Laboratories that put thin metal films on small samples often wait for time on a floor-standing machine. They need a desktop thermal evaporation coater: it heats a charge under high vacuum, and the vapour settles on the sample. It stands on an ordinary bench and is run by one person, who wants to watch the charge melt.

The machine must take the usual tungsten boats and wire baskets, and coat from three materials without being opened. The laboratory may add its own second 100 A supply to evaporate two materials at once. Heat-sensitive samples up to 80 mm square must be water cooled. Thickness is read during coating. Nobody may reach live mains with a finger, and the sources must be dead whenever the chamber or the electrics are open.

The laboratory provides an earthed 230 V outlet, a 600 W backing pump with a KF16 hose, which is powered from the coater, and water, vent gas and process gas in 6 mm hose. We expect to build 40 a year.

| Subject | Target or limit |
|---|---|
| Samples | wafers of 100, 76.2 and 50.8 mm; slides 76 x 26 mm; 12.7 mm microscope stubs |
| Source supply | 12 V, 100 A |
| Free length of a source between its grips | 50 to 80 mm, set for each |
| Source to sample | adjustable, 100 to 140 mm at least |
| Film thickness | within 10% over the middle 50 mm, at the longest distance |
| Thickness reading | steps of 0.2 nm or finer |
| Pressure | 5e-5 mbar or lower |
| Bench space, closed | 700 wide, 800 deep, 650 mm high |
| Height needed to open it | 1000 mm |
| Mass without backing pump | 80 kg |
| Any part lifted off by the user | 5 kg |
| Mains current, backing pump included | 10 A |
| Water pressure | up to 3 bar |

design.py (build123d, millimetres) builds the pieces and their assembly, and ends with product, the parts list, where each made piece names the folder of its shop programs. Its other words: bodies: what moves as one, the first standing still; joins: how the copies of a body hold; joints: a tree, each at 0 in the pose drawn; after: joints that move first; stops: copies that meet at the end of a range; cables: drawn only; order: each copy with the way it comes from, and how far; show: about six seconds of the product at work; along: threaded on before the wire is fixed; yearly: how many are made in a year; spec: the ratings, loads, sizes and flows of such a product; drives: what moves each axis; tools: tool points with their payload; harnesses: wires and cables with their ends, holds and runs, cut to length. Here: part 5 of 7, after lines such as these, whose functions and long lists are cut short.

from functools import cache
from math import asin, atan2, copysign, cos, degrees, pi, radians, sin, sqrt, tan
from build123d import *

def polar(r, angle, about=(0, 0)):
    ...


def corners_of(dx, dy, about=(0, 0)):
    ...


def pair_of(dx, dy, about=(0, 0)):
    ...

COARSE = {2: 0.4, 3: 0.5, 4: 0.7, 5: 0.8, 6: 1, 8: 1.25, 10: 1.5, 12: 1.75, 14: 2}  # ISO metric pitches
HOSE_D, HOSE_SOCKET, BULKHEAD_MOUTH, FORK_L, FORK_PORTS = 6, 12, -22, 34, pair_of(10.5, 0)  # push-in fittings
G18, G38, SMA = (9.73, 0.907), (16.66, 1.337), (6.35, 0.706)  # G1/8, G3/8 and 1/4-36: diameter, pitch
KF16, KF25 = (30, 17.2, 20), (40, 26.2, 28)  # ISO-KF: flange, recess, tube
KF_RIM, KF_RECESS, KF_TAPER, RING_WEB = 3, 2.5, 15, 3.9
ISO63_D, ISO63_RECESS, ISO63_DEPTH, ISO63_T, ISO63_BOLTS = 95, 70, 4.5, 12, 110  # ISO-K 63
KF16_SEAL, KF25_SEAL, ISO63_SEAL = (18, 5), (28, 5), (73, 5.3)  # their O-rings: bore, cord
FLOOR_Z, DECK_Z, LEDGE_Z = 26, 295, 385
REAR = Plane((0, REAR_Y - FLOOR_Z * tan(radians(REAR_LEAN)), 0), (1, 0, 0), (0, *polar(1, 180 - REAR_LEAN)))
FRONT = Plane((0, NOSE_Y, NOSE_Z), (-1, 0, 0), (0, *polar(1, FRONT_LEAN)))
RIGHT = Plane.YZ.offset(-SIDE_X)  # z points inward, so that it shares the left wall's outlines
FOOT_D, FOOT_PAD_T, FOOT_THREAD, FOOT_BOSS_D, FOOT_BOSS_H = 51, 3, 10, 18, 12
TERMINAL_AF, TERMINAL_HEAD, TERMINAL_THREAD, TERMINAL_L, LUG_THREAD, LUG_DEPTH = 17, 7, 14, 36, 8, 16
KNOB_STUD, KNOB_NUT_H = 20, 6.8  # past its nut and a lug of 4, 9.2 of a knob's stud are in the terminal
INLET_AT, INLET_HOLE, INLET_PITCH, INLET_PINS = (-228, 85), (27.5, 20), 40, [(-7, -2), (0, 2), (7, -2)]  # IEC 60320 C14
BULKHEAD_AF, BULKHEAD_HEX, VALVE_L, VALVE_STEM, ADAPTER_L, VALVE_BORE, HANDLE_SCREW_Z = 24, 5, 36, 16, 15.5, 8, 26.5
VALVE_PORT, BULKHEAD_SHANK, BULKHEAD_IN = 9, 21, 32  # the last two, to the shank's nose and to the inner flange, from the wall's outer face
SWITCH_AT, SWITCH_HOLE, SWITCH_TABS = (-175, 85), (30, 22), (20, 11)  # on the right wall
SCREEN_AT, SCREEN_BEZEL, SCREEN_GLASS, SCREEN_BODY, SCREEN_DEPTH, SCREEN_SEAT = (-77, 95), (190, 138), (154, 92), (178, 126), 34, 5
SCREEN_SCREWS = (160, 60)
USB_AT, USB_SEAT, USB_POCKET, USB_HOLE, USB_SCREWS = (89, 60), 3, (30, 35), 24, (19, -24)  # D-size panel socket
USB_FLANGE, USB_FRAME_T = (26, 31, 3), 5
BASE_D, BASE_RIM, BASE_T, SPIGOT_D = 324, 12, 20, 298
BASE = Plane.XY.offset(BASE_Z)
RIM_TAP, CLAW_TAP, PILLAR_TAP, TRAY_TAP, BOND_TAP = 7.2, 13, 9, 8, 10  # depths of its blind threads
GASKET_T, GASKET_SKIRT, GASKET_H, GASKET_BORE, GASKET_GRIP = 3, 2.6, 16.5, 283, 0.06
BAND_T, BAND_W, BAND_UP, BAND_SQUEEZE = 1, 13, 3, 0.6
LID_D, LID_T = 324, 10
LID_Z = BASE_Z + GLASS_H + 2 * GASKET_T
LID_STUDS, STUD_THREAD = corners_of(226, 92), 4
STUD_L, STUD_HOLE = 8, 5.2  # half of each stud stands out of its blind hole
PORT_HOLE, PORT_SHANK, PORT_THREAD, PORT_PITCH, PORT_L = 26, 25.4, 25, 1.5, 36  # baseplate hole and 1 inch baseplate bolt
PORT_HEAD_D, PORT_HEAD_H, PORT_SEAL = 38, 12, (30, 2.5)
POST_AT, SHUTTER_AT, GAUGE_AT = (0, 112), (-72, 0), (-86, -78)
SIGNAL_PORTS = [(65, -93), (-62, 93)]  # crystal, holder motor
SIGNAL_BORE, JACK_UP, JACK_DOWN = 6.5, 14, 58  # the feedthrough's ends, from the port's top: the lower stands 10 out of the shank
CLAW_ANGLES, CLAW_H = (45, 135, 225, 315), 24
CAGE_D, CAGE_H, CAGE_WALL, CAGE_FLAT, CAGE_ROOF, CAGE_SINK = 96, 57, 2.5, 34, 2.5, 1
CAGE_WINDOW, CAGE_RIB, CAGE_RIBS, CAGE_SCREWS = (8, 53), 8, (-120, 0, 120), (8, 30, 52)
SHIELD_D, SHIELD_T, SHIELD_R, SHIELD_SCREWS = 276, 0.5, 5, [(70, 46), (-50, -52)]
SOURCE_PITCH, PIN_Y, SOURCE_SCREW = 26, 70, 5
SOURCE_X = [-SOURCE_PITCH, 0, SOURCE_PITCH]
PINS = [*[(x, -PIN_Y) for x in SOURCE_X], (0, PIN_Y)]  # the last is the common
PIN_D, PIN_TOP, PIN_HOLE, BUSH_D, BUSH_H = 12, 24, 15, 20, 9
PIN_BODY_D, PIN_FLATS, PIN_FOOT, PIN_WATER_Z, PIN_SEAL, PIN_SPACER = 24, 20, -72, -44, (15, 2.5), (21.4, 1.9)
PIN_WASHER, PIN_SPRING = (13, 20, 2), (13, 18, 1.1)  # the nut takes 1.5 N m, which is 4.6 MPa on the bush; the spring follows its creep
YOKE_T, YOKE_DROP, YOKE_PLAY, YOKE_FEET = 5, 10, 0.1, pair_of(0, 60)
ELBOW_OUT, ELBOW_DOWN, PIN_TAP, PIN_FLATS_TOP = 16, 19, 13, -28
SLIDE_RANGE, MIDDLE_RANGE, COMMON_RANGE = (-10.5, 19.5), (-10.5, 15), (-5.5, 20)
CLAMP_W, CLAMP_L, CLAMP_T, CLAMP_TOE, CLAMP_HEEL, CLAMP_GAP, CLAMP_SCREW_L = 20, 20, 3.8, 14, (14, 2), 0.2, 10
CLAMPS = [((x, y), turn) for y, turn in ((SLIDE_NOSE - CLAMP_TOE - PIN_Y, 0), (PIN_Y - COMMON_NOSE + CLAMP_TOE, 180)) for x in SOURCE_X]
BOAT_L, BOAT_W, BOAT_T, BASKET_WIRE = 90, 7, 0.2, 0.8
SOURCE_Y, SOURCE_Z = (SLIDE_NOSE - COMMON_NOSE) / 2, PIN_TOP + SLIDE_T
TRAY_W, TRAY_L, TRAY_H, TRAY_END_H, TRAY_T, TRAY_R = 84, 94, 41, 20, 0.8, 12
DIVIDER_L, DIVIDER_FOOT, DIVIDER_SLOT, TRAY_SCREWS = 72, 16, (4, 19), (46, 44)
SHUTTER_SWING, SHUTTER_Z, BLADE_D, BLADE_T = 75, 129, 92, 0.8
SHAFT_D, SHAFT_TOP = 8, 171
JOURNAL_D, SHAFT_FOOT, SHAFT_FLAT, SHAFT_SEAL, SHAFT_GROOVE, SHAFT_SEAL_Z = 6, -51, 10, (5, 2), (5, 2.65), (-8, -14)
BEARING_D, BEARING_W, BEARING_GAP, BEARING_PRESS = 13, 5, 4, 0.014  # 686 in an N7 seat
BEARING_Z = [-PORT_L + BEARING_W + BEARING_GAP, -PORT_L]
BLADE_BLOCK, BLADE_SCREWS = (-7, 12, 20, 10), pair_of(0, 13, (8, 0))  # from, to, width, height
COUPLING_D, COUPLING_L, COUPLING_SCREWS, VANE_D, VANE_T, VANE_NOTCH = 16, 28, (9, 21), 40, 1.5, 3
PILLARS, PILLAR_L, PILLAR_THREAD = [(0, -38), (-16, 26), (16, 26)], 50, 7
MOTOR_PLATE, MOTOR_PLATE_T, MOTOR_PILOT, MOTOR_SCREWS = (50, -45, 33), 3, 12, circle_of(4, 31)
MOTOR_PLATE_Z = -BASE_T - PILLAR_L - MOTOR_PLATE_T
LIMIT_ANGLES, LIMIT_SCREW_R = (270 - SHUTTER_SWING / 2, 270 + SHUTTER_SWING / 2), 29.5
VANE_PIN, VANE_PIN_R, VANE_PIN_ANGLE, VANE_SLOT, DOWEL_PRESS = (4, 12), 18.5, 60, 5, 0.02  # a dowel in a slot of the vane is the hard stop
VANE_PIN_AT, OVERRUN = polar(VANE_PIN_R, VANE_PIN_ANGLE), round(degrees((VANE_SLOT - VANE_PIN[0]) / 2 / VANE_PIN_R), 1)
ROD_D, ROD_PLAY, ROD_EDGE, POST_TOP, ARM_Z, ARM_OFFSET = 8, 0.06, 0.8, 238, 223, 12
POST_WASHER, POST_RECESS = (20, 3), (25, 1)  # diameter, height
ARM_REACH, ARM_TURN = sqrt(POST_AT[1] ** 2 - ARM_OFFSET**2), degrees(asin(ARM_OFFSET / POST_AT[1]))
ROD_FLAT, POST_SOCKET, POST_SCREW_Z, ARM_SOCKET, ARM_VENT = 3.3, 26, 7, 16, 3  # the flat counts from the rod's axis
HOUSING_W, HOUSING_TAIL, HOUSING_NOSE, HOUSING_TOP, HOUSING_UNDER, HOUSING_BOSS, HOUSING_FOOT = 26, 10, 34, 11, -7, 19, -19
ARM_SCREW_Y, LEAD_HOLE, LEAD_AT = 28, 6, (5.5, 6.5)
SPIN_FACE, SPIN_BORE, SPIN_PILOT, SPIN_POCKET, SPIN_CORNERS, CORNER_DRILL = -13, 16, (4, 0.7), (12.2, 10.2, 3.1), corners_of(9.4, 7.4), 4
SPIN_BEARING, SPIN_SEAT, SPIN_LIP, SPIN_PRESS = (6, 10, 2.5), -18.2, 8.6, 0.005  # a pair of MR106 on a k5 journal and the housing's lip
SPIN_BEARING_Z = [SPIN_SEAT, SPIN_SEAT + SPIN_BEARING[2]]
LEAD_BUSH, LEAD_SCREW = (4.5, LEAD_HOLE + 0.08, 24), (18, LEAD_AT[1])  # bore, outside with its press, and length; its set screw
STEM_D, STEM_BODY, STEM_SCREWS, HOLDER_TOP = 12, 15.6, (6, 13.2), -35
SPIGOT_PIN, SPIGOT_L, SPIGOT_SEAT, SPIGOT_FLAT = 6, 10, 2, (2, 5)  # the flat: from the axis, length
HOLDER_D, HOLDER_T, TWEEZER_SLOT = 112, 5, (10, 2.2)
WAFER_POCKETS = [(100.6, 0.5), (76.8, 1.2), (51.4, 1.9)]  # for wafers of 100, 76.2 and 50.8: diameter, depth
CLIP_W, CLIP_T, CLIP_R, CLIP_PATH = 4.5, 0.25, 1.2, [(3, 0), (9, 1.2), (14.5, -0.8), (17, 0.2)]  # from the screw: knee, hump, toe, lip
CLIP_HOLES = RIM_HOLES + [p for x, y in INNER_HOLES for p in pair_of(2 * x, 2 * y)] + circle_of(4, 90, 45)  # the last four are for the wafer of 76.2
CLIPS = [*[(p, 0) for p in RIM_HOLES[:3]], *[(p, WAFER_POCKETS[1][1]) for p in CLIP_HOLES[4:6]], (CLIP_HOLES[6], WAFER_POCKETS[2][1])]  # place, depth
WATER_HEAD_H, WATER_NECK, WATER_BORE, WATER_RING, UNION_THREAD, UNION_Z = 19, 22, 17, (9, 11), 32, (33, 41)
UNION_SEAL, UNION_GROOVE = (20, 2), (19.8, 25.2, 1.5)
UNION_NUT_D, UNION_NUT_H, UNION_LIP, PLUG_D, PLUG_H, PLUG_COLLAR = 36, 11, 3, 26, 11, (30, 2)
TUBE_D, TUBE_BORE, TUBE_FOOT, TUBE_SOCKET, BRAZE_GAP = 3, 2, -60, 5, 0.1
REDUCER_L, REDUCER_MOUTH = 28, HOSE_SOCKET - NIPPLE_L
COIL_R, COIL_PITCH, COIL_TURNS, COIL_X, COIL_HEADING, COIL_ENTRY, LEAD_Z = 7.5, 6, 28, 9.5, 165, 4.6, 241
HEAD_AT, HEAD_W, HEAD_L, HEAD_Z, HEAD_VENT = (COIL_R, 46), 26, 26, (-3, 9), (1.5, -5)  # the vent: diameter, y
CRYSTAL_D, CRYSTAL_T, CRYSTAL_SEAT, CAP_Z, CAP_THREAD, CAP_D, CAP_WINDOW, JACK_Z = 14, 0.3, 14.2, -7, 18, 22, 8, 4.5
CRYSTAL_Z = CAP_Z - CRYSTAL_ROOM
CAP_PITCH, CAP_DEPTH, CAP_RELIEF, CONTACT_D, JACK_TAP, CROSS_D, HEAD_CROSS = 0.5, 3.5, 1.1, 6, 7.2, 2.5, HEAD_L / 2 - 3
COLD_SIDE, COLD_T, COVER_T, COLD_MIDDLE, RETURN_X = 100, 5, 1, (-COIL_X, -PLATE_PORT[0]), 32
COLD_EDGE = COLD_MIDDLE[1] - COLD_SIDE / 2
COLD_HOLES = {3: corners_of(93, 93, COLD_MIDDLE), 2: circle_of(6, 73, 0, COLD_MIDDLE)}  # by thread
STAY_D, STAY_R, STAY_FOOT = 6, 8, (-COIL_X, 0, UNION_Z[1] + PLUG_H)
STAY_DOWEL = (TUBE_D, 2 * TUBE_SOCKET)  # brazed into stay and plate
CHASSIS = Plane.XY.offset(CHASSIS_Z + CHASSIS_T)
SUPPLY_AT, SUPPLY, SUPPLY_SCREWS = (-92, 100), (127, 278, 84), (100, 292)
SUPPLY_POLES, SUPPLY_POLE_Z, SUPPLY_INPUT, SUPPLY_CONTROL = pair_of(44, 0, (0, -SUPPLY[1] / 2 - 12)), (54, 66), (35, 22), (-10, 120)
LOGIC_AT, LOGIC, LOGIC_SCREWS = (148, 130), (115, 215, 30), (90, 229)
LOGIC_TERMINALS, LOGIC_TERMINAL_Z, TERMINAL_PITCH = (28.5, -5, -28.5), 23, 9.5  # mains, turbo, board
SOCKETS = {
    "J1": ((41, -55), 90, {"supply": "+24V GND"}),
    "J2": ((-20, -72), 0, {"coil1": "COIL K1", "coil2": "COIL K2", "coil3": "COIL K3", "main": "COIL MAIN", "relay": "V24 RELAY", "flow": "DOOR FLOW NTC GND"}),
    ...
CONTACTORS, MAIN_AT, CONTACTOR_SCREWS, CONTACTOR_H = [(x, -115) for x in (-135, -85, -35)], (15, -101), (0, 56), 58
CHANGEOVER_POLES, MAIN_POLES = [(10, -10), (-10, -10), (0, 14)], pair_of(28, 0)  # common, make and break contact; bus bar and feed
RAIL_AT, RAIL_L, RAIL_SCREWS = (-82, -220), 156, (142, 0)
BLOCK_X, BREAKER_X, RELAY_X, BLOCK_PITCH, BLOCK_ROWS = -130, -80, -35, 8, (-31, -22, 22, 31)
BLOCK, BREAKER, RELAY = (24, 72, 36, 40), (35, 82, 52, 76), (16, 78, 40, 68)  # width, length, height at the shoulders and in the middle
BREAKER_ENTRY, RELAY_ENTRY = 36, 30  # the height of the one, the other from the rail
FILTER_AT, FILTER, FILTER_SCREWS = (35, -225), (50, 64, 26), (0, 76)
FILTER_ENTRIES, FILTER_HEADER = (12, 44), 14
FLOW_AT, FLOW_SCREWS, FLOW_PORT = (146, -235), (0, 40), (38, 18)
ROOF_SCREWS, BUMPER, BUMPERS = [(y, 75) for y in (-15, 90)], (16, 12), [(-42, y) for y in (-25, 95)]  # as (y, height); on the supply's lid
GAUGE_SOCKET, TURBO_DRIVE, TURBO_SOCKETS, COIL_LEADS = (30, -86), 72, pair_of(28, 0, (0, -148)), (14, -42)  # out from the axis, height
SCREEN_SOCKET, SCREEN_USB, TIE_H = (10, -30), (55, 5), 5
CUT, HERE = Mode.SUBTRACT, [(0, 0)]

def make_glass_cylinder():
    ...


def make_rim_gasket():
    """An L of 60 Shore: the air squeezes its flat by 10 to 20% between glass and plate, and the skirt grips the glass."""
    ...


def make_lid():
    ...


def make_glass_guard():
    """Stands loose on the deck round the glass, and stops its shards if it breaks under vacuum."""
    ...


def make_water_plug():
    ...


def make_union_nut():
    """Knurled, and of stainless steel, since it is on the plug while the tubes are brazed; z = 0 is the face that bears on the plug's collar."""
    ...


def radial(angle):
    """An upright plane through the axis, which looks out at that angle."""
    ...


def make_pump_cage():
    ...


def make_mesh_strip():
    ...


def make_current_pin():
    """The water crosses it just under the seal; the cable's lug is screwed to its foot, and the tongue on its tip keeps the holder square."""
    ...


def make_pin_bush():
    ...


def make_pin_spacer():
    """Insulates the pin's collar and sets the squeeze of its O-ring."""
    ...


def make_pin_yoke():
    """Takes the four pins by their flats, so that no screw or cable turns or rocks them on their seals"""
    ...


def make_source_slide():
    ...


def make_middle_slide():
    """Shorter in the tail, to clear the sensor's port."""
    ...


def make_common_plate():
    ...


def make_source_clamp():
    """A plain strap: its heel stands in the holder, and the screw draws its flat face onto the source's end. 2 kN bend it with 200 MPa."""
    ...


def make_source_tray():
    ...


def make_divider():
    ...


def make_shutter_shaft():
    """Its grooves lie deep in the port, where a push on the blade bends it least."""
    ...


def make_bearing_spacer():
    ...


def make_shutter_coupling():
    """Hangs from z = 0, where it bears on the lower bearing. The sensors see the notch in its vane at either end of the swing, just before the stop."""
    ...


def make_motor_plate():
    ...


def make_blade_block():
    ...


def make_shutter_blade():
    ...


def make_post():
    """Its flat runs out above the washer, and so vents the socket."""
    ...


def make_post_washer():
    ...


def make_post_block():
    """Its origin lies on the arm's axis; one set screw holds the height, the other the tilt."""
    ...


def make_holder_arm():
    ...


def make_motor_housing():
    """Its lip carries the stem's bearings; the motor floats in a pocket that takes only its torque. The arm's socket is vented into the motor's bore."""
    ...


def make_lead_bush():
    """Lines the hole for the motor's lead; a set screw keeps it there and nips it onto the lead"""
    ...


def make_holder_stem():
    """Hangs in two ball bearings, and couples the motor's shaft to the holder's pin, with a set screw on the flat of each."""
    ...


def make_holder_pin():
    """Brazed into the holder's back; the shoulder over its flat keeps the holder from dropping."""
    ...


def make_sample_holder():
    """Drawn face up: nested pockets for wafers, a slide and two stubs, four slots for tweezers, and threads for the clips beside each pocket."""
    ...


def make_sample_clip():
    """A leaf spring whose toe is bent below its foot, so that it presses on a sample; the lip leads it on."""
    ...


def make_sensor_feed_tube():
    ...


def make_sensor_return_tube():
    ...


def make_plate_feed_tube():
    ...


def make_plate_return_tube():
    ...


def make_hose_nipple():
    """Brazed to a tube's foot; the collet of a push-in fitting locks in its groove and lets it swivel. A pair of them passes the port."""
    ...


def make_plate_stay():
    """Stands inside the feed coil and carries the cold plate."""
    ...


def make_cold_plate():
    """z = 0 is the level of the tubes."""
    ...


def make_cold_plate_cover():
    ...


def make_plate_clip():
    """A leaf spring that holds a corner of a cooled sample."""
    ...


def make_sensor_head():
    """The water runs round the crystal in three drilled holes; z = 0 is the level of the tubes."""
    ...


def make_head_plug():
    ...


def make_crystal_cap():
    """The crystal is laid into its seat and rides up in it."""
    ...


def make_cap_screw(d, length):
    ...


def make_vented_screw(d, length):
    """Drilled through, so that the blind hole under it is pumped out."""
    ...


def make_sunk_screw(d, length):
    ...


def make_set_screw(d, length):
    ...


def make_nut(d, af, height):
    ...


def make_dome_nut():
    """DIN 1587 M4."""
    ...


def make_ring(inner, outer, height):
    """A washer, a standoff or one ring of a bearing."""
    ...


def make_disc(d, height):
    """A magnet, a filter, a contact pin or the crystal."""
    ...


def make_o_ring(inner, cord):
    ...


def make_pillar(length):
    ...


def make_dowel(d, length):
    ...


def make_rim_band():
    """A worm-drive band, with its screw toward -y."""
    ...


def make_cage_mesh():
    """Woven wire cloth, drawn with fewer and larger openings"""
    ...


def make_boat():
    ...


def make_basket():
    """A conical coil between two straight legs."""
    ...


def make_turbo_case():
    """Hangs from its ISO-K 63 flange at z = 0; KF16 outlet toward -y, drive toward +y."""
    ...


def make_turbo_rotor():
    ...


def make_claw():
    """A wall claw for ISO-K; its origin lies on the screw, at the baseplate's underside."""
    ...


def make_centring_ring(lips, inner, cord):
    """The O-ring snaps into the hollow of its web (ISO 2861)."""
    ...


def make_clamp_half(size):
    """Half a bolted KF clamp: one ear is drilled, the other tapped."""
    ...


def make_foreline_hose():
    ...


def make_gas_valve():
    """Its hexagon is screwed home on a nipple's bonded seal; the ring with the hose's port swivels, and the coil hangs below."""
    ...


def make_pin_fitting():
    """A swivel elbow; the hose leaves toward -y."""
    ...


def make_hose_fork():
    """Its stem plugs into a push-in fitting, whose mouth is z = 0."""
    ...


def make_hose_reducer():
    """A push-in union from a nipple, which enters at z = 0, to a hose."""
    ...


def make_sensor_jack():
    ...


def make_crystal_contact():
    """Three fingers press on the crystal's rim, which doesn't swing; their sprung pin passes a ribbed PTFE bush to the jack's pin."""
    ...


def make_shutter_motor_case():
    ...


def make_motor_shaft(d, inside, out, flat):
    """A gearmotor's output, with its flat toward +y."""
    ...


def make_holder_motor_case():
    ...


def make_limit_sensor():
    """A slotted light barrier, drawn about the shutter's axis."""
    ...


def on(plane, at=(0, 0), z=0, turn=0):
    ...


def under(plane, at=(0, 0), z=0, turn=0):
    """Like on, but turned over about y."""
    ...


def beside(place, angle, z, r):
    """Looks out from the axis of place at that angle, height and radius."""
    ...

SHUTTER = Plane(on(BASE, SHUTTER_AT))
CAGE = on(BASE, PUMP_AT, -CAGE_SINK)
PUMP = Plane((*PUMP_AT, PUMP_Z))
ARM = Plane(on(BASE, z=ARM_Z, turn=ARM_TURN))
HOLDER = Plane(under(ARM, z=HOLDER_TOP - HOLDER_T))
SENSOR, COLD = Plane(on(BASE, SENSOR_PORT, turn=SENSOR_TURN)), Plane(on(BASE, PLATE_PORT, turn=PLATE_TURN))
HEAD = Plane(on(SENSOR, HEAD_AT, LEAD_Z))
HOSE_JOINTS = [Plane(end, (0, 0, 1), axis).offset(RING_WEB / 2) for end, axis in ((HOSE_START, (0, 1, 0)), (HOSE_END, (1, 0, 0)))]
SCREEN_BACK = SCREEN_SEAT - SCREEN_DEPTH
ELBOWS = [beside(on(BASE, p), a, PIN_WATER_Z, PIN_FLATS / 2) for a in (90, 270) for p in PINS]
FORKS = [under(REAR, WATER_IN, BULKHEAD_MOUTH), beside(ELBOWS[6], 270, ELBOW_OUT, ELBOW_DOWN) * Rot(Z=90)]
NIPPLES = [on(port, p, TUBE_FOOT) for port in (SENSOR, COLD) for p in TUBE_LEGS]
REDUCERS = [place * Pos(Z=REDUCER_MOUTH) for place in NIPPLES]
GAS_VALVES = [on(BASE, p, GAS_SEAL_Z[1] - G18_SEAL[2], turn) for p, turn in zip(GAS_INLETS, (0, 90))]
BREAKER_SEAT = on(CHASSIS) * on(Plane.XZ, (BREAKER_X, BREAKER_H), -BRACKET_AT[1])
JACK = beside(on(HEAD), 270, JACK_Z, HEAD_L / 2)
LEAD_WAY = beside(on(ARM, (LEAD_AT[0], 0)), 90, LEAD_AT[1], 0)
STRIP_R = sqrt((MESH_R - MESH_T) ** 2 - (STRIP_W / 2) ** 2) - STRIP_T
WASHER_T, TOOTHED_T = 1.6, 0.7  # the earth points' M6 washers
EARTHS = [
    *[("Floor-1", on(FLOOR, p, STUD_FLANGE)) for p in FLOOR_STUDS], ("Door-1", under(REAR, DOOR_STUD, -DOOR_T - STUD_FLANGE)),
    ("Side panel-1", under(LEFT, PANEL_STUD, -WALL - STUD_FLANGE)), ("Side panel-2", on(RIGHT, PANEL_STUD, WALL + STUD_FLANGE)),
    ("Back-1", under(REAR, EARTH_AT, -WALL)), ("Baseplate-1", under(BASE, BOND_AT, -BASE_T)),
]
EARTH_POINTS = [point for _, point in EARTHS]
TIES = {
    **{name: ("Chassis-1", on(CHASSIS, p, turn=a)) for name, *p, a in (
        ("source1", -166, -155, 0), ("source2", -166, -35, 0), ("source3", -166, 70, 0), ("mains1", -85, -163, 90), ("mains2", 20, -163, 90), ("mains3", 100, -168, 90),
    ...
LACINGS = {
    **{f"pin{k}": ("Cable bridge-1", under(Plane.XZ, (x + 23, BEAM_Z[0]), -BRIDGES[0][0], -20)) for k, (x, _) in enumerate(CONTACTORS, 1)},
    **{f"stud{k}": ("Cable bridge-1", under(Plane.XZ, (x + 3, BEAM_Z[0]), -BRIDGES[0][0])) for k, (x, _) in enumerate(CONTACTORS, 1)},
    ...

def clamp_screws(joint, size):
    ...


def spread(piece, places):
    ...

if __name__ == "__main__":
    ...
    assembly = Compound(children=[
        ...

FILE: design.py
        GAS_VALVES[0] * make_gas_valve(),  # Vent valve-1
        GAS_VALVES[1] * make_gas_valve(),  # Leak valve-1
        on(PUMP, z=RING_WEB / 2) * make_centring_ring(ISO63_RECESS - 0.3, *ISO63_SEAL),  # Pump ring-1
        on(PUMP, z=RING_WEB / 2) * make_o_ring(*ISO63_SEAL),  # Pump seal-1
        on(PUMP) * make_turbo_case(),  # Turbo case-1
        on(PUMP) * make_turbo_rotor(),  # Turbo rotor-1
        *spread(make_claw(), [on(PUMP, polar(ISO63_BOLTS / 2, a), RING_WEB, a) for a in CLAW_ANGLES]),  # Claw
        *spread(make_cap_screw(8, 35), [under(PUMP, polar(ISO63_BOLTS / 2, a), RING_WEB - CLAW_H) for a in CLAW_ANGLES]),  # Claw screw
        Location() * make_foreline_hose(),  # Foreline hose-1
        *spread(make_centring_ring(KF16[1] - 0.2, *KF16_SEAL), [on(joint) for joint in HOSE_JOINTS]),  # Hose ring
        *spread(make_o_ring(*KF16_SEAL), [on(joint) for joint in HOSE_JOINTS]),  # Hose seal
        *spread(make_clamp_half(KF16), [on(joint, turn=turn) for joint in HOSE_JOINTS for turn in (0, 180)]),  # Hose clamp
        *spread(make_cap_screw(4, 12), [place for joint in HOSE_JOINTS for place in clamp_screws(joint, KF16)]),  # Hose clamp screw
        CAGE * make_pump_cage(),  # Pump cage-1
        CAGE * make_cage_mesh(),  # Cage mesh-1
        *spread(make_mesh_strip(), [beside(CAGE, a, 0, STRIP_R) for a in CAGE_RIBS]),  # Mesh strip
        *spread(make_sunk_screw(2, 5), [beside(CAGE, a, z, CAGE_D / 2) for a in CAGE_RIBS for z in CAGE_SCREWS]),  # Mesh screw
        *spread(make_current_pin(), [on(BASE, p) for p in PINS]),  # Current pin
        *spread(make_pin_bush(), [on(BASE, p) for p in PINS]),  # Pin bush
        *spread(make_pin_spacer(), [under(BASE, p, -BASE_T) for p in PINS]),  # Pin spacer
        *spread(make_o_ring(*PIN_SEAL), [on(BASE, p, -BASE_T - PIN_SPACER[1] / 2) for p in PINS]),  # Pin seal
        *spread(make_ring(*PIN_WASHER), [on(BASE, p, BUSH_H) for p in PINS]),  # Pin washer
        *spread(make_ring(*PIN_SPRING), [on(BASE, p, BUSH_H + PIN_WASHER[2]) for p in PINS]),  # Pin spring washer
        *spread(make_nut(12, 18, 6), [on(BASE, p, BUSH_H + PIN_WASHER[2] + PIN_SPRING[2], 30) for p in PINS]),  # Pin nut
        *spread(make_pillar(YOKE_DROP), [on(BASE, p, -BASE_T) for p in YOKE_FEET]),  # Yoke pillar
        on(BASE, z=-BASE_T - YOKE_DROP - YOKE_T) * make_pin_yoke(),  # Pin yoke-1
        *spread(make_cap_screw(4, 10), [under(BASE, p, -BASE_T - YOKE_DROP - YOKE_T) for p in YOKE_FEET]),  # Yoke screw
        *spread(make_pin_fitting(), ELBOWS),  # Pin fitting
        *spread(make_hose_fork(), FORKS),  # Hose fork
        on(BASE, z=SHIELD_T) * make_source_tray(),  # Source tray-1
        *spread(make_divider(), [on(BASE, polar(SOURCE_PITCH / 2, a), SHIELD_T + TRAY_T, a) for a in (0, 180)]),  # Divider
        *spread(make_vented_screw(3, 8), [on(BASE, p, SHIELD_T + 2 * TRAY_T) for p in corners_of(*TRAY_SCREWS)]),  # Tray screw
        *spread(make_source_slide(), [on(BASE, p, PIN_TOP) for p in (PINS[0], PINS[2])]),  # Source slide
        on(BASE, PINS[1], PIN_TOP) * make_middle_slide(),  # Middle slide-1
        on(BASE, PINS[3], PIN_TOP) * make_common_plate(),  # Common plate-1
        *spread(make_vented_screw(SOURCE_SCREW, 16), [on(BASE, p, SOURCE_Z) for p in PINS]),  # Slide screw
        *spread(make_basket(), [on(BASE, (x, SOURCE_Y), SOURCE_Z + BOAT_T - BASKET_WIRE / 2) for x in SOURCE_X[:2]]),  # Basket
        on(BASE, (SOURCE_X[2], SOURCE_Y), SOURCE_Z) * make_boat(),  # Boat-1
        *spread(make_source_clamp(), [on(BASE, p, SOURCE_Z, turn) for p, turn in CLAMPS]),  # Source clamp
        *spread(make_cap_screw(SOURCE_SCREW, CLAMP_SCREW_L), [on(BASE, p, SOURCE_Z + CLAMP_GAP + CLAMP_T) for p, _ in CLAMPS]),  # Clamp screw
        on(SHUTTER) * make_shutter_shaft(),  # Shutter shaft-1
        *spread(make_o_ring(*SHAFT_SEAL), [on(SHUTTER, z=z) for z in SHAFT_SEAL_Z]),  # Shaft seal
        *spread(make_ring(8.6, BEARING_D, BEARING_W), [on(SHUTTER, z=z) for z in BEARING_Z]),  # Bearing outer ring
        *spread(make_ring(JOURNAL_D, 8.2, BEARING_W), [on(SHUTTER, z=z) for z in BEARING_Z]),  # Bearing inner ring
        on(SHUTTER, z=BEARING_W - PORT_L) * make_bearing_spacer(),  # Bearing spacer-1
        on(SHUTTER, z=-PORT_L) * make_shutter_coupling(),  # Shutter coupling-1
        *spread(make_set_screw(4, 6), [beside(on(SHUTTER), 90, -PORT_L - z, JOURNAL_D / 2 - 0.5 + 6) for z in COUPLING_SCREWS]),  # Coupling screw
        *spread(make_pillar(PILLAR_L), [on(SHUTTER, p, -BASE_T) for p in PILLARS]),  # Pillar
        on(SHUTTER, z=MOTOR_PLATE_Z) * make_motor_plate(),  # Motor plate-1
        on(SHUTTER, VANE_PIN_AT, MOTOR_PLATE_Z) * make_dowel(*VANE_PIN),  # Stop pin-1
        *spread(make_cap_screw(4, 8), [under(SHUTTER, p, MOTOR_PLATE_Z) for p in PILLARS]),  # Pillar screw
        on(SHUTTER, z=MOTOR_PLATE_Z) * make_shutter_motor_case(),  # Shutter motor case-1
        on(SHUTTER, z=MOTOR_PLATE_Z) * make_motor_shaft(JOURNAL_D, 10, 20, 12),  # Shutter motor shaft-1
        *spread(make_cap_screw(3, 8), [on(SHUTTER, p, MOTOR_PLATE_Z + MOTOR_PLATE_T) for p in MOTOR_SCREWS]),  # Shutter motor screw
        *spread(make_limit_sensor(), [on(SHUTTER, z=MOTOR_PLATE_Z + MOTOR_PLATE_T, turn=a) for a in LIMIT_ANGLES]),  # Limit sensor
        *spread(make_cap_screw(3, 6), [on(SHUTTER, polar(LIMIT_SCREW_R, a), MOTOR_PLATE_Z + MOTOR_PLATE_T + 3) for a in LIMIT_ANGLES]),  # Limit screw
        on(SHUTTER, z=SHUTTER_Z) * make_blade_block(),  # Blade block-1
        beside(on(SHUTTER), 270, SHUTTER_Z - BLADE_BLOCK[3] / 2, ROD_FLAT + 6) * make_set_screw(4, 6),  # Blade set screw-1
        on(SHUTTER, z=SHUTTER_Z) * make_shutter_blade(),  # Shutter blade-1
        *spread(make_cap_screw(3, 6), [on(SHUTTER, p, SHUTTER_Z + BLADE_T) for p in BLADE_SCREWS]),  # Blade screw
        on(BASE, POST_AT, PORT_HEAD_H - POST_RECESS[1]) * make_post_washer(),  # Post washer-1
        on(BASE, POST_AT, PORT_HEAD_H - POST_SOCKET, -90) * make_post(),  # Post-1
        beside(on(BASE, POST_AT), 90, POST_SCREW_Z, ROD_FLAT + 12) * make_set_screw(5, 12),  # Post set screw-1
        on(ARM, (0, ARM_REACH)) * make_post_block(),  # Post block-1
        *spread(make_set_screw(6, 6), [beside(on(ARM, (x, ARM_REACH)), a, 0, (ROD_D - ROD_PLAY) / 2 + 6) for x, a in ((ARM_OFFSET, 90), (0, 180))]),  # Block set screw
        beside(on(ARM), 90, 0, HOUSING_NOSE - ARM_SOCKET) * make_holder_arm(),  # Holder arm-1
        beside(on(ARM, (0, ARM_SCREW_Y)), 0, 0, ROD_FLAT + 8) * make_set_screw(4, 8),  # Arm set screw-1
        on(ARM) * make_motor_housing(),  # Motor housing-1
        LEAD_WAY * Pos(Z=HOUSING_NOSE - LEAD_BUSH[2]) * make_lead_bush(),  # Lead bush-1
        on(ARM) * on(Plane.YZ, LEAD_SCREW, LEAD_AT[0] + LEAD_BUSH[1] / 2 + 4) * make_set_screw(3, 4),  # Bush set screw-1
        under(ARM, z=SPIN_FACE, turn=180) * make_holder_motor_case(),  # Holder motor case-1
        under(ARM, z=SPIN_FACE, turn=180) * make_motor_shaft(3, 6, 10, 8),  # Holder motor shaft-1
        *spread(make_ring(8.2, *SPIN_BEARING[1:]), [on(ARM, z=z) for z in SPIN_BEARING_Z]),  # Stem bearing outer ring
        *spread(make_ring(SPIN_BEARING[0], 7.8, SPIN_BEARING[2]), [on(ARM, z=z) for z in SPIN_BEARING_Z]),  # Stem bearing inner ring
        on(ARM, z=HOLDER_TOP) * make_holder_stem(),  # Holder stem-1
        *spread(make_set_screw(3, 4), [beside(on(ARM), 270, HOLDER_TOP + z, flat + 4) for z, flat in zip(STEM_SCREWS, (SPIGOT_FLAT[0], 1))]),  # Stem set screw
        on(HOLDER) * make_sample_holder(),  # Sample holder-1
        on(ARM, z=HOLDER_TOP) * make_holder_pin(),  # Holder pin-1
        *spread(make_sample_clip(), [on(HOLDER, (x, y), -depth, degrees(atan2(-y, -x))) for (x, y), depth in CLIPS]),  # Sample clip
        *spread(make_cap_screw(2, 3), [on(HOLDER, p, CLIP_T - depth) for p, depth in CLIPS]),  # Clip screw
        on(HOLDER, CLIP_HOLES[7], -WAFER_POCKETS[2][1]) * make_cap_screw(2, 6),  # Long clip screw-1
        *spread(make_o_ring(*UNION_SEAL), [on(port, z=UNION_Z[1] - UNION_GROOVE[2] / 2) for port in (SENSOR, COLD)]),  # Union seal
        *spread(make_water_plug(), [on(port, z=UNION_Z[1]) for port in (SENSOR, COLD)]),  # Water plug
        *spread(make_union_nut(), [on(port, z=UNION_Z[1] + PLUG_COLLAR[1]) for port in (SENSOR, COLD)]),  # Union nut
        *spread(make_hose_nipple(), NIPPLES),  # Hose nipple
        *spread(make_hose_reducer(), REDUCERS),  # Hose reducer
        on(SENSOR) * make_sensor_feed_tube(),  # Sensor feed tube-1
        on(SENSOR) * make_sensor_return_tube(),  # Sensor return tube-1
        on(HEAD) * make_sensor_head(),  # Sensor head-1
        on(HEAD, (HEAD_W / 2, HEAD_CROSS)) * Rot(Y=-90) * make_head_plug(),  # Head plug-1
        JACK * make_sensor_jack(),  # Sensor jack-1
        on(HEAD, z=CRYSTAL_Z + CRYSTAL_T) * make_crystal_contact(),  # Crystal contact-1
        on(HEAD, z=CRYSTAL_Z) * make_disc(CRYSTAL_D, CRYSTAL_T),  # Crystal-1
        on(HEAD, z=CAP_Z) * make_crystal_cap(),  # Crystal cap-1
        on(COLD) * make_plate_feed_tube(),  # Plate feed tube-1
        on(COLD) * make_plate_return_tube(),  # Plate return tube-1
        on(COLD) * make_plate_stay(),  # Plate stay-1
        beside(on(COLD, STAY_FOOT[:2]), 90, LEAD_Z, COLD_EDGE - TUBE_SOCKET) * make_dowel(*STAY_DOWEL),  # Stay dowel-1
        on(COLD, z=LEAD_Z) * make_cold_plate(),  # Cold plate-1
        on(COLD, z=LEAD_Z + COLD_T / 2) * make_cold_plate_cover(),  # Cold plate cover-1
        *spread(make_plate_clip(), [under(COLD, (x, y), LEAD_Z - COLD_T / 2, degrees(atan2(y - COLD_MIDDLE[1], x - COLD_MIDDLE[0]))) for x, y in COLD_HOLES[3]]),  # Plate clip
        *spread(make_cap_screw(3, 6), [under(COLD, p, LEAD_Z - COLD_T / 2 - CLIP_T) for p in COLD_HOLES[3]]),  # Plate clip screw
        on(BASE, z=GASKET_T) * make_glass_cylinder(),  # Glass cylinder-1
        *spread(make_rim_gasket(), [on(BASE), under(Plane.XY, z=LID_Z)]),  # Rim gasket
        *spread(make_rim_band(), [on(BASE, z=BAND_UP), Pos(Z=LID_Z - BAND_UP - BAND_W)]),  # Rim band
        Location((0, 0, LID_Z)) * make_lid(),  # Lid-1
        *spread(make_set_screw(STUD_THREAD, STUD_L), [Pos(*p, LID_Z + LID_T + STUD_L / 2) for p in LID_STUDS]),  # Lid stud
        *spread(make_dome_nut(), [Pos(*p, LID_Z + LID_T) for p in LID_STUDS]),  # Lid nut
        Location((0, 0, DECK_Z)) * make_glass_guard(),  # Glass guard-1
    ])


# ---- The product
def made(material, finish, *names, **more):
    return {name: {"folder": name.lower().replace(" ", "_"), "material": material, "finish": finish, **more} for name in names}


def bought(what, *names, **more):
    return {name: {"bought": what, **more} for name in names}


def stainless(what, *names, **more):
    return bought(what, *names, material="stainless steel 304", finish="stainless steel", **more)


def seal(size, *names):
    return bought(f"ORING {size[0]}x{size[1]}", *names, material="rubber FKM", finish="black rubber")


def thread(male, d, pitch, start, end):
    """Between two points, or between two heights on the piece's axis."""
    start, end = ([0, 0, p] if isinstance(p, (int, float)) else list(p) for p in (start, end))
    return {"male": male, "d": d, "pitch": pitch, "from": start, "to": end}


def tapped(d, pitch, z0, z1, at=HERE):
    return [thread(False, d, pitch, (*p, z0), (*p, z1)) for p in at]


def vented(d, length, name):
    return stainless(f"vented socket head screw M{d} x {length}", name, threads=[thread(True, d, COARSE[d], 0, -length)])


def locknut(what, size, height, *names, finish="nickel", material="brass"):
    return bought(f"locknut {what}", *names, finish=finish, material=material, threads=tapped(*size, 0, height))


def copies(name, last, first=1):
    return [f"{name}-{k}" for k in range(first, last + 1)]


def one(*names):
    return [f"{name}-1" for name in names]


def mounts_on(*carriers):
    return [f"Tie mount-{k}" for k, (carrier, _) in enumerate(TIES.values(), 1) if carrier in one(*carriers)]


def earthing(name, *carriers):
    """The studs, washers or nuts of the earth points on those copies."""
    return [f"{name}-{k}" for k, (carrier, _) in enumerate(EARTHS, 1) if carrier in carriers]


def xyz(v):
    return [round(c, 4) for c in (v.position if isinstance(v, Location) else Vector(v))]


def put(what, *moves):
    """A step of the order; the moves lead from its place outward."""
    what = [what] if isinstance(what, str) else what
    if len(moves) == 1:
        return {"put": what, "from": xyz(moves[0].normalized()), "travel": round(moves[0].length)}
    return {"put": what, "path": [xyz(m) for m in moves]} if moves else {"put": what}


def group(name, steps, *moves):
    return [{"group": name, "steps": steps}, put("@" + name, *moves)]


def sealed(piece, ring, side, *moves):
    """A piece that goes in with its O-ring, which is fitted from that side."""
    return group(f"{piece} with seal", [put(piece), put(ring, side * 60)], *moves)


def hooked(what, edge, angle, drop):
    """Goes into the rear wall top first, and swings home about that edge."""
    down = -REAR.y_dir.rotate(Axis.X, -angle)
    return {**put(what, down * drop, AFT * 60), "turn": {"at": xyz(edge), "axis": xyz(X), "angle": -angle}}


def joint(name, kind, carrier, body, at, axis, limits=None, **more):
    return {"name": name, "type": kind, "on": carrier, "moves": body, "at": xyz(at), "axis": xyz(axis), **({"range": list(limits)} if limits else {}), **more}


def unclamped(*clamps):
    return {name: value for k in clamps for name, value in ((f"clamp screw {k}", UNSCREW), (f"clamp {k}", CLAMP_LIFT))}


def stop(name, at, *between):
    return {"joint": name, "at": at, "between": list(between)}


def way(angle):
    return Vector(polar(1, angle))


def end(copy, by, place):
    """Where a cable or hose leaves a piece, along the z of that place."""
    return {"on": copy, "by": by, "at": xyz(place), "out": xyz(Plane(place).z_dir)}


def lug(copy, d, seat, out):
    return {**end(copy, f"ring M{d}", seat), "out": xyz(out), "row": xyz(Plane(seat).z_dir)}


def signal_plug(k):
    return end(f"Coax feedthrough-{k}", "SMA", on(BASE, SIGNAL_PORTS[k - 1], PORT_HEAD_H + JACK_UP))


def air_side(k):
    return end(f"Coax feedthrough-{k}", "SMA", under(BASE, SIGNAL_PORTS[k - 1], PORT_HEAD_H - JACK_DOWN))


def bulkhead(copy, wall, at):
    return end(copy, "fitting", under(wall, at, BULKHEAD_MOUTH))


def nipple(k):
    return end(f"Hose reducer-{k}", "fitting", under(Plane(REDUCERS[k - 1]), z=-REDUCER_L))


def elbow(k):
    return end(f"Pin fitting-{k}", "fitting", beside(ELBOWS[k - 1], 270, ELBOW_OUT, ELBOW_DOWN))


def fork(k, port):
    return end(f"Hose fork-{k}", "fitting", FORKS[k - 1] * Pos(*FORK_PORTS[port], FORK_L))


def flow_port(side):
    return end("Flow switch-1", "fitting", beside(on(CHASSIS, FLOW_AT), 90 - 90 * side, *FLOW_PORT[::-1]))


def valve_port(copy, place):
    return end(copy, "fitting", beside(place, 0, -14, 26))


def ties(stops, lift):
    """The ties among the stops of a harness; lift is how far the bundle's middle lies over what it is tied to."""
    mounts = {name: (f"Tie mount-{k}", place * Pos(Z=TIE_H)) for k, (name, (_, place)) in enumerate(TIES.items(), 1)}
    return {name: {"tie": copy, "at": xyz(place * Pos(Z=lift)), "along": xyz(Plane(place).y_dir)} for name, (copy, place) in (mounts | LACINGS).items() if name in stops}


def hose(name, a, b, *run, after=None):
    return {"name": name, "after": after or UNDER_DECK, "ends": {"a": a, "b": b}, "holds": ties(run, 3), "runs": [["a", *run, "b"]],
            "cables": [{"kind": "PU hose 6x4", "d": HOSE_D, "from": "a", "to": "b"}]}


def power_cable(name, net, a, b, *run, after="Baseplate screw-6", amps=100, closed=None):
    """closed: a later step, after which it is tied and its far end is screwed on."""
    (size, lift), later = {100: (25, 4.8), 200: (70, 7)}[amps], {"after": closed} if closed else {}
    return {"name": f"{name} cable", "after": after, "ends": {"a": a, "b": b | later}, "holds": {tie: hold | later for tie, hold in ties(run, lift).items()},
            "runs": [["a", *run, "b"]], "wires": [[net, "a.1", "b.1", f"{size} mm2 silicone {'black' if net == '0V' else 'red'}", amps]]}


def poles(copy, by, place, pitch=None, row=None):
    """A plug, or wire ends in a row along the x of that place."""
    return {**end(copy, by, place), "row": xyz(row or Plane(place).x_dir), **({"pitch": pitch} if pitch else {})}


def block_row(row, first=0, count=3):
    """Entries of the terminal block: L, N, PE from the first on."""
    x = BLOCK_X + BLOCK_PITCH * (first + (count - 3) / 2)
    return poles("Terminal block-1", "ferrule", on(CHASSIS, (x, RAIL_AT[1] + BLOCK_ROWS[row]), BLOCK[2]), BLOCK_PITCH)


def breaker_end(angle):
    return poles("Breaker-1", "ferrule", beside(BREAKER_SEAT, angle, BREAKER_ENTRY, BREAKER[1] / 2), BREAKER[0] / 2, X)


def relay_end(y, z=RELAY[2]):
    return poles("Pump relay-1", "ferrule", on(CHASSIS, (RELAY_X, RAIL_AT[1] + y), z), RELAY[0] / 2)


def switch_end(side):
    return poles("Mains switch-1", "spade 6.3", on(RIGHT, (SWITCH_AT[0] + side * SWITCH_TABS[0] / 2, SWITCH_AT[1]), 20), SWITCH_TABS[1], UP)

def filter_end(k):
    """The filter's load side is 1, its line side 2."""
    place = on(CHASSIS, pair_of(0, FILTER_ENTRIES[1], FILTER_AT)[k - 1], FILTER[2] + FILTER_HEADER)
    return poles(f"Filter header-{k}", "ferrule", place, FILTER_ENTRIES[0])


def inlet_end(pin):
    return poles("Mains inlet-1", "spade 6.3", under(REAR, (INLET_AT[0], INLET_AT[1] + INLET_PINS[pin][1]), -20), 2 * INLET_PINS[2][0])


def logic_end(k):
    return poles("Logic supply-1", "ferrule", beside(on(CHASSIS, (LOGIC_AT[0] + LOGIC_TERMINALS[k], LOGIC_AT[1])), 270, LOGIC_TERMINAL_Z, LOGIC[1] / 2), TERMINAL_PITCH)


def turbo_end(k, by):
    return poles("Turbo case-1", by, on(PUMP) * on(radial(90), TURBO_SOCKETS[k], TURBO_DRIVE + 2))


def screen_end(at, by):
    return poles("Touch screen-1", by, under(FRONT, (SCREEN_AT[0] + at[0], SCREEN_AT[1] + at[1]), SCREEN_BACK))


def earth_end(k, out):
    return lug([*copies("Earth stud", len(EARTHS) - 2), *one("Earth screw", "Bond screw")][k - 1], 6, EARTH_POINTS[k - 1] * Pos(Z=TOOTHED_T), out)


def harness(name, after, ends, runs, wires, lift=3.6, cover=None):
    holds = ties([stop for run in runs for stop in run], lift)
    return {"name": name, "after": after, "ends": ends, "holds": holds, "runs": [{"via": run, "cover": cover} if cover else run for run in runs], "wires": wires}


def mains_wire(net, a, b, amps):
    return [net, a, b, f"1.5 mm2 {'green-yellow' if net == 'PE' else 'blue' if net[0] == 'N' else 'brown'}", 0 if net == "PE" else amps]


def mains(name, after, nets, amps, a, b, *run):
    """Live wires are sleeved, as a second insulation against the low-voltage looms."""
    wires = [mains_wire(net, f"a.{k}", f"b.{k}", amps) for k, net in enumerate(nets.split(), 1)]
    return harness(name, after, {"a": a, "b": b}, [["a", *run, "b"]], wires, cover=None if nets == "PE" else "grey sleeve")


def loom(name, after, ref, ends, runs, size="AWG24", amps=0.4, lift=2.5):
    """From a socket of the board to all that it serves."""
    pins = [(net, f"{user}.{k}") for user, nets in SOCKETS[ref][2].items() for k, net in enumerate(nets.split(), 1)]
    wires = [[net, f"board.{k}", pin, f"{size} {WIRE_COLOURS.get(net, 'white')}", amps] for k, (net, pin) in enumerate(pins, 1)]
    return harness(name, after, {"board": {"board": "Controller board-1", "ref": ref}, **ends}, runs, wires, lift, "ties")


WIRE_COLOURS = {"+24V": "red", "V24": "red", "GND": "black", "SPIN": "yellow", "+5V": "violet", "DOOR": "orange", "FLOW": "orange", "COIL": "orange"}
ON_BENCH, IN_CABINET, UNDER_DECK, FURNISHED = "Pole screw-1", "Mains inlet-1", "Roof screw-2", "Hose reducer-4"  # the steps after which wires and hoses are laid
X, Y, UP = Vector(1, 0, 0), Vector(0, 1, 0), Vector(0, 0, 1)
AFT, FORE = REAR.z_dir, FRONT.z_dir
WHITE, BLACK, STEEL, GREY = "#ececf0 paint", "#1c1c1c plastic", "stainless steel", "#8c96a3 plastic"
EARTH_PARTS = ("Earth stud", "Toothed washer", "Stud washer", "Earth nut")
BLADE_DROP, BLADE_RISE = SHUTTER_Z - SHIELD_T - TRAY_T - TRAY_H, SHAFT_TOP - SHUTTER_Z + BLADE_BLOCK[3]
SHUTTER_RANGE = (-OVERRUN, SHUTTER_SWING + OVERRUN)  # at the stop the blade is still 7 from the glass
BLADE_LOW = 35
HOLDER_DROP = ARM_Z + HOLDER_TOP - HOLDER_T + WAFER_POCKETS[1][1] - CLIP_T - 2 - SHUTTER_Z - BLADE_T + BLADE_LOW
HOLDER_RISE = LEAD_Z - COLD_T / 2 - ARM_Z - HOUSING_TOP
HOLDER_TILT, TILT_DROP = (-67.8, 66), 20  # the holder is lowered before it is tilted
SHROUDS = {"Tab shroud-1": copies("Shroud insert", 2), "Tab shroud-2": copies("Shroud insert", 4, 3), "Socket shroud-1": copies("Shroud insert", 8, 5)}
HOLDERS = ["Source slide-1", "Middle slide-1", "Source slide-2", "Common plate-1"]
SLIDES = ["source 1", "source 2", "source 3"]
SLIDE_RANGES = [SLIDE_RANGE, MIDDLE_RANGE, SLIDE_RANGE]
SOURCES = {"basket 1": "Basket-1", "basket 2": "Basket-2", "boat": "Boat-1"}
CLAMP_CARRIERS = [f"{name} holder" for name in (*SLIDES, "common", "common", "common")]
# A source is changed, and its holders are set to the next one's length, with the clamps' screws out and the clamps lifted off
UNSCREW, CLAMP_LIFT, SOURCE_LIFT = 30 * 360, 14, 6  # a screw is free after seven turns, and the rest stand for lifting it out
EMPTIED = {**unclamped(*range(1, len(CLAMPS) + 1)), **dict.fromkeys(SOURCES, SOURCE_LIFT)}

# Supplies and what they feed:
#   230 V 10 A: inlet, switch, residual current breaker, filter, rail terminals; to the source supply (6.3 A), the 24 V supply (0.8 A) and, by the relay
#   and its slow fuse of 6.3 A, the pump socket (a motor of 600 W, 3.3 A). Rail terminals, breaker, relay and filter are finger-safe and lie behind the screwed
#   guard, under its roof; inlet, switch and pump socket each have a screwed shroud. The open door leads to the breaker's toggle and test button, and to
#   the two supplies, whose terminals are finger-safe.
#   12 V 100 A: source supply, main contactor, bus bar, the break contact of the one changeover contactor that is left at rest, its pin, the source, common pin.
#   The other two are pulled over, each to its rear terminal, for a second supply; the two supplies never meet, and the return of 70 mm2 carries both.
#   24 V 10 A: turbo drive (5 A) and, through its fuse, the controller board (2.5 A). This feeds screen and fans, switches contactors, relay, vent and leak
#   valve, shutter motor and holder motor, and reads gauge, oscillator, flow switch with its thermistor, and both limit sensors.
#   Interlock: all four contactor coils are fed through the door's reed switch, the flow switch and the gauge's set-point contact. If one opens, the main
#   contactor parts the pins from the source supply, and the changeover contactors part them from the rear terminals.
#   Earth: inlet to the welded cabinet; from studs of their own to door, side panels, baseplate and the rail terminal, whose foot bonds rail and chassis.
#   Water, 0.6 l/min at 2 bar: strainer, sensor and cold plate side by side, the four pins in a row, flow switch, outlet.
product = {
    "name": "Desktop thermal evaporation coater",
    "yearly": 40,
    "pieces": {
        **made("steel DC01", WHITE, "Floor", "Left wall", "Right wall", "Panel frame", "Back", "Deck", "Deck rib", "Door stop", "Side panel", "Door"),
        **made("mild steel S235", WHITE, "Foot boss", "Chassis boss", "Hinge lug", "Latch keeper"),
        **made("cast polyurethane", BLACK, "Fascia", "Left trim", "Right trim"),
        **made("galvanised steel DX51D", "zinc steel", "Chassis", "Screen clamp", "Left stay", "Right stay"),
        **made("mild steel S235", "zinc steel", "Cable bridge", "Wire bridge"),
        **made("bakelite", BLACK, "Terminal insulator", "Terminal backing"),
        **made("brass C360", "brass", "Terminal stud"),
        **made("brass C260", "brass", "Gas inlet"),
        **made("copper ETP", "copper", "Bus bar"),
        **made("FR4", "green plastic", "Controller board"),
        **made("copper OFHC", "copper", "Current pin", "Source slide", "Middle slide", "Common plate", "Source clamp"),
        **made("PTFE", "white plastic", "Pin bush", "Post washer", "Lead bush"),
        **made("PEEK", "#c9b79c plastic", "Pin spacer"),
        **made("borosilicate glass 3.3", "clear", "Glass cylinder"),
        **made("PC", "clear", "Glass guard"),
        **made("rubber FKM", "black rubber", "Rim gasket"),
        **made("stainless spring steel 301", STEEL, "Sample clip", "Plate clip", flexible=True),
        **made("aluminium 6061-T6", "aluminium", "Lid", "Pump cage", "Gauge baffle", "Motor housing", "Shutter coupling"),
        **made("stainless steel 17-4PH", STEEL, "Post", "Holder arm", "Shutter shaft"),
        **made("stainless steel 304", STEEL, "Baseplate", "Floor shield", "Mesh strip", "Foreline bulkhead", "Flange adapter",
               "Post port", "Shutter port", "Signal port", "Gauge port", "Water port", "Source tray", "Divider",
               "Bearing spacer", "Motor plate", "Blade block", "Shutter blade", "Post block", "Holder stem", "Holder pin", "Sample holder",
               "Water plug", "Union nut", "Hose nipple", "Sensor feed tube", "Sensor return tube", "Sensor head", "Head plug", "Crystal cap",
               "Plate feed tube", "Plate return tube", "Plate stay", "Cold plate", "Cold plate cover"),
        **made("galvanised steel DX51D", "zinc steel", "Mains guard", "Drip roof"),
        **made("phenolic laminate", "#6b4226 plastic", "Pin yoke"),
        **made("ABS V0", BLACK, "Socket shroud", "Tab shroud"),
        **made("stainless steel 304", STEEL, "Inner flange"),
        **made("mild steel S235", "zinc steel", "Breaker bracket"),
        **made("galvanised steel DX51D", "zinc steel", "Guard roof"),
        **bought("levelling foot 50, M10 x 30, with rubber pad", "Foot", finish="chrome", material="steel", grams=85, threads=[thread(True, FOOT_THREAD, 1.5, 21, 50)]),
        **bought("levelling foot 50, M10 x 30, with rubber pad", "Foot pad", finish="black rubber", material="rubber", grams=7),
        **stainless("shoulder screw 5 x 4, M4", "Pivot screw", threads=[thread(True, 4, 0.7, 0, -7)]),
        **bought("snap-in slide latch 31 x 45, sprung", "Latch case", "Latch slide", finish=BLACK, material="PA6", grams=7),
        **bought("7 inch touch panel 800 x 480, 24 V 10 W", "Touch screen", finish="#5f5c63 plastic", material="ABS", grams=520,
                 threads=tapped(4, 0.7, -SCREEN_DEPTH, 8 - SCREEN_DEPTH, corners_of(*SCREEN_SCREWS))),
        **bought("7 inch touch panel 800 x 480, 24 V 10 W", "Screen glass", finish="#8f94b8 plastic", material="glass", grams=40),
        **bought("USB-A panel socket, D size", "USB socket", finish=BLACK, material="PA6", grams=18),
        **bought("fixing frame for D-size sockets, with two M3 nuts", "USB frame", finish=BLACK, grams=3, threads=tapped(3, 0.5, 0, USB_FRAME_T, pair_of(*USB_SCREWS))),
        **bought(f"fluted knob 40 with stud M8 x {KNOB_STUD}", "Terminal knob", finish=BLACK, material="bakelite", grams=38,
                 threads=[thread(True, LUG_THREAD, 1.25, KNOB_NUT_H, KNOB_NUT_H - KNOB_STUD)]),
        **bought("bulkhead strainer with push-on fitting for 6 mm hose", "Water inlet", finish="nickel", material="brass", threads=[thread(True, 12, 1.5, 0, -12)]),
        **bought("bulkhead push-on fitting for 6 mm hose", "Water outlet", finish="nickel", material="brass", threads=[thread(True, 12, 1.5, 0, -12)]),
        **bought("bulkhead push-in fitting for 6 mm hose", "Gas fitting", finish="nickel", material="brass", threads=[thread(True, 16, 1.5, 0, -12)]),
        **bought("bulkhead push-in fitting for 6 mm hose", "Gas collet", finish=BLACK, material="acetal (POM)"),
        **{name: {"bought": f"blanking plug M{d} x 1.5", "finish": GREY, "material": "PA6", "threads": [thread(True, d, 1.5, 0, -9)]}
           for name, d in (("Small plug", 12), ("Wall plug", 16), ("Large plug", 20))},
        **locknut("M12 x 1.5", (12, 1.5), 4, "Water locknut", "Small locknut"),
        **locknut("M16 x 1.5", (16, 1.5), 4, "Wall locknut"),
        **locknut("M20 x 1.5", (20, 1.5), 4, "Large locknut"),
        **locknut("M16 x 1", (16, 1), 3, "Remote nut"),
        **locknut("G3/8", G38, 6, "Bulkhead nut"),
        **locknut("1/4-36", SMA, 2, "Feedthrough nut"),
        **locknut("M25 x 1.5", (PORT_THREAD, PORT_PITCH), 6, "Port nut"),
        **locknut("M25 x 1.5, stainless, silver plated", (PORT_THREAD, PORT_PITCH), 6, "Gauge nut", finish=STEEL, material="stainless steel 304"),
        **bought("round panel socket 16, 4 poles", "Remote socket", finish="nickel", material="brass", grams=10, threads=[thread(True, 16, 1, 0, -12)]),
        **bought("round panel socket 16, 4 poles", "Remote insert", finish=BLACK, material="bakelite", grams=3),
        **bought("appliance inlet C14 with flange, 250 V 10 A", "Mains inlet", finish=BLACK, material="PA6", grams=14),
        **bought("snap-in rocker switch 33 x 25, two poles, 250 V 16 A, inrush 120 A", "Mains switch", finish=BLACK, material="PA6", grams=16),
        **bought("cable grommet 7, for a hole of 11 in a wall of 2", "Socket grommet", finish="black rubber", material="rubber EPDM"),
        **bought("blind grommet for a hole of 20 in sheet of 1", "Roof grommet", finish="black rubber", material="rubber EPDM"),
        **bought("self-adhesive EPDM foam strip 10 x 4, 36 long", "Door pad", finish="black rubber", material="foam"),
        **bought("fan 80 x 25 with brushless motor, 24 V 2 W", "Fan frame", finish=BLACK, material="PBT-GF30", grams=50),
        **bought("fan 80 x 25 with brushless motor, 24 V 2 W", "Fan rotor", finish=BLACK, material="PBT-GF30", grams=30),
        **bought("earthed panel socket with sprung flap, 250 V 16 A", "Pump socket", finish=BLACK, material="PA6", grams=40),
        **bought("earthed panel socket with sprung flap, 250 V 16 A", "Socket flap", finish=BLACK, material="PA6", grams=10),
        **bought("earthed panel socket with sprung flap, 250 V 16 A", "Flap rivet", finish="brass", material="brass"),
        **bought("mini ball valve G3/8, PTFE seats, faced ports 9 deep or more", "Valve body", finish="nickel", material="brass", grams=70,
                 threads=[thread(False, *G38, (x, 0, 0), (x + d, 0, 0)) for x, d in ((-VALVE_STEM, VALVE_PORT), (VALVE_L - VALVE_STEM, -VALVE_PORT))]),
        **bought("mini ball valve G3/8, PTFE seats, faced ports 9 deep or more", "Valve handle", finish="#1668c4 plastic", material="PA6", grams=15,
                 threads=tapped(3, 0.5, HANDLE_SCREW_Z, HANDLE_SCREW_Z - 7)),
        **bought("mini ball valve G3/8, PTFE seats, faced ports 9 deep or more", "Valve handle screw", finish="zinc steel", material="steel", threads=[thread(True, 3, 0.5, 0, -6)]),
        **bought("programmable DC supply 230 V to 12 V 100 A, 1500 W, with finger-safe mains terminals", "Source supply", finish="aluminium", grams=3000,
                 threads=[*tapped(LUG_THREAD, 1.25, *SUPPLY_POLE_Z, SUPPLY_POLES),
                          *[thread(False, 4, 0.7, *[(x - SUPPLY[0] / 2, y - SUPPLY_AT[1], z) for x in (0, PILLAR_TAP)]) for y, z in ROOF_SCREWS]]),
        **bought("enclosed power supply 230 V to 24 V 10 A, 240 W, with finger-safe terminals", "Logic supply", finish="aluminium", grams=800),
        **bought("mains filter 250 V 10 A with finger-safe terminals", "Mains filter", finish="zinc steel", grams=170),
        **bought("mains filter 250 V 10 A with finger-safe terminals", "Filter header", finish=BLACK, material="PA6", grams=5),
        **bought("water flow switch 0.3 l/min with thermistor, 6 mm push-in, contact 1 A", "Flow switch", finish=BLACK, grams=90),
        **bought("crystal oscillator 6 MHz, shielded, 5 V", "Oscillator", finish="aluminium", grams=60),
        **bought("DC changeover contactor 150 A, coil 24 V 6 W", "Contactor", finish=BLACK, grams=300, threads=tapped(6, 1, CONTACTOR_H, CONTACTOR_H - 12, CHANGEOVER_POLES)),
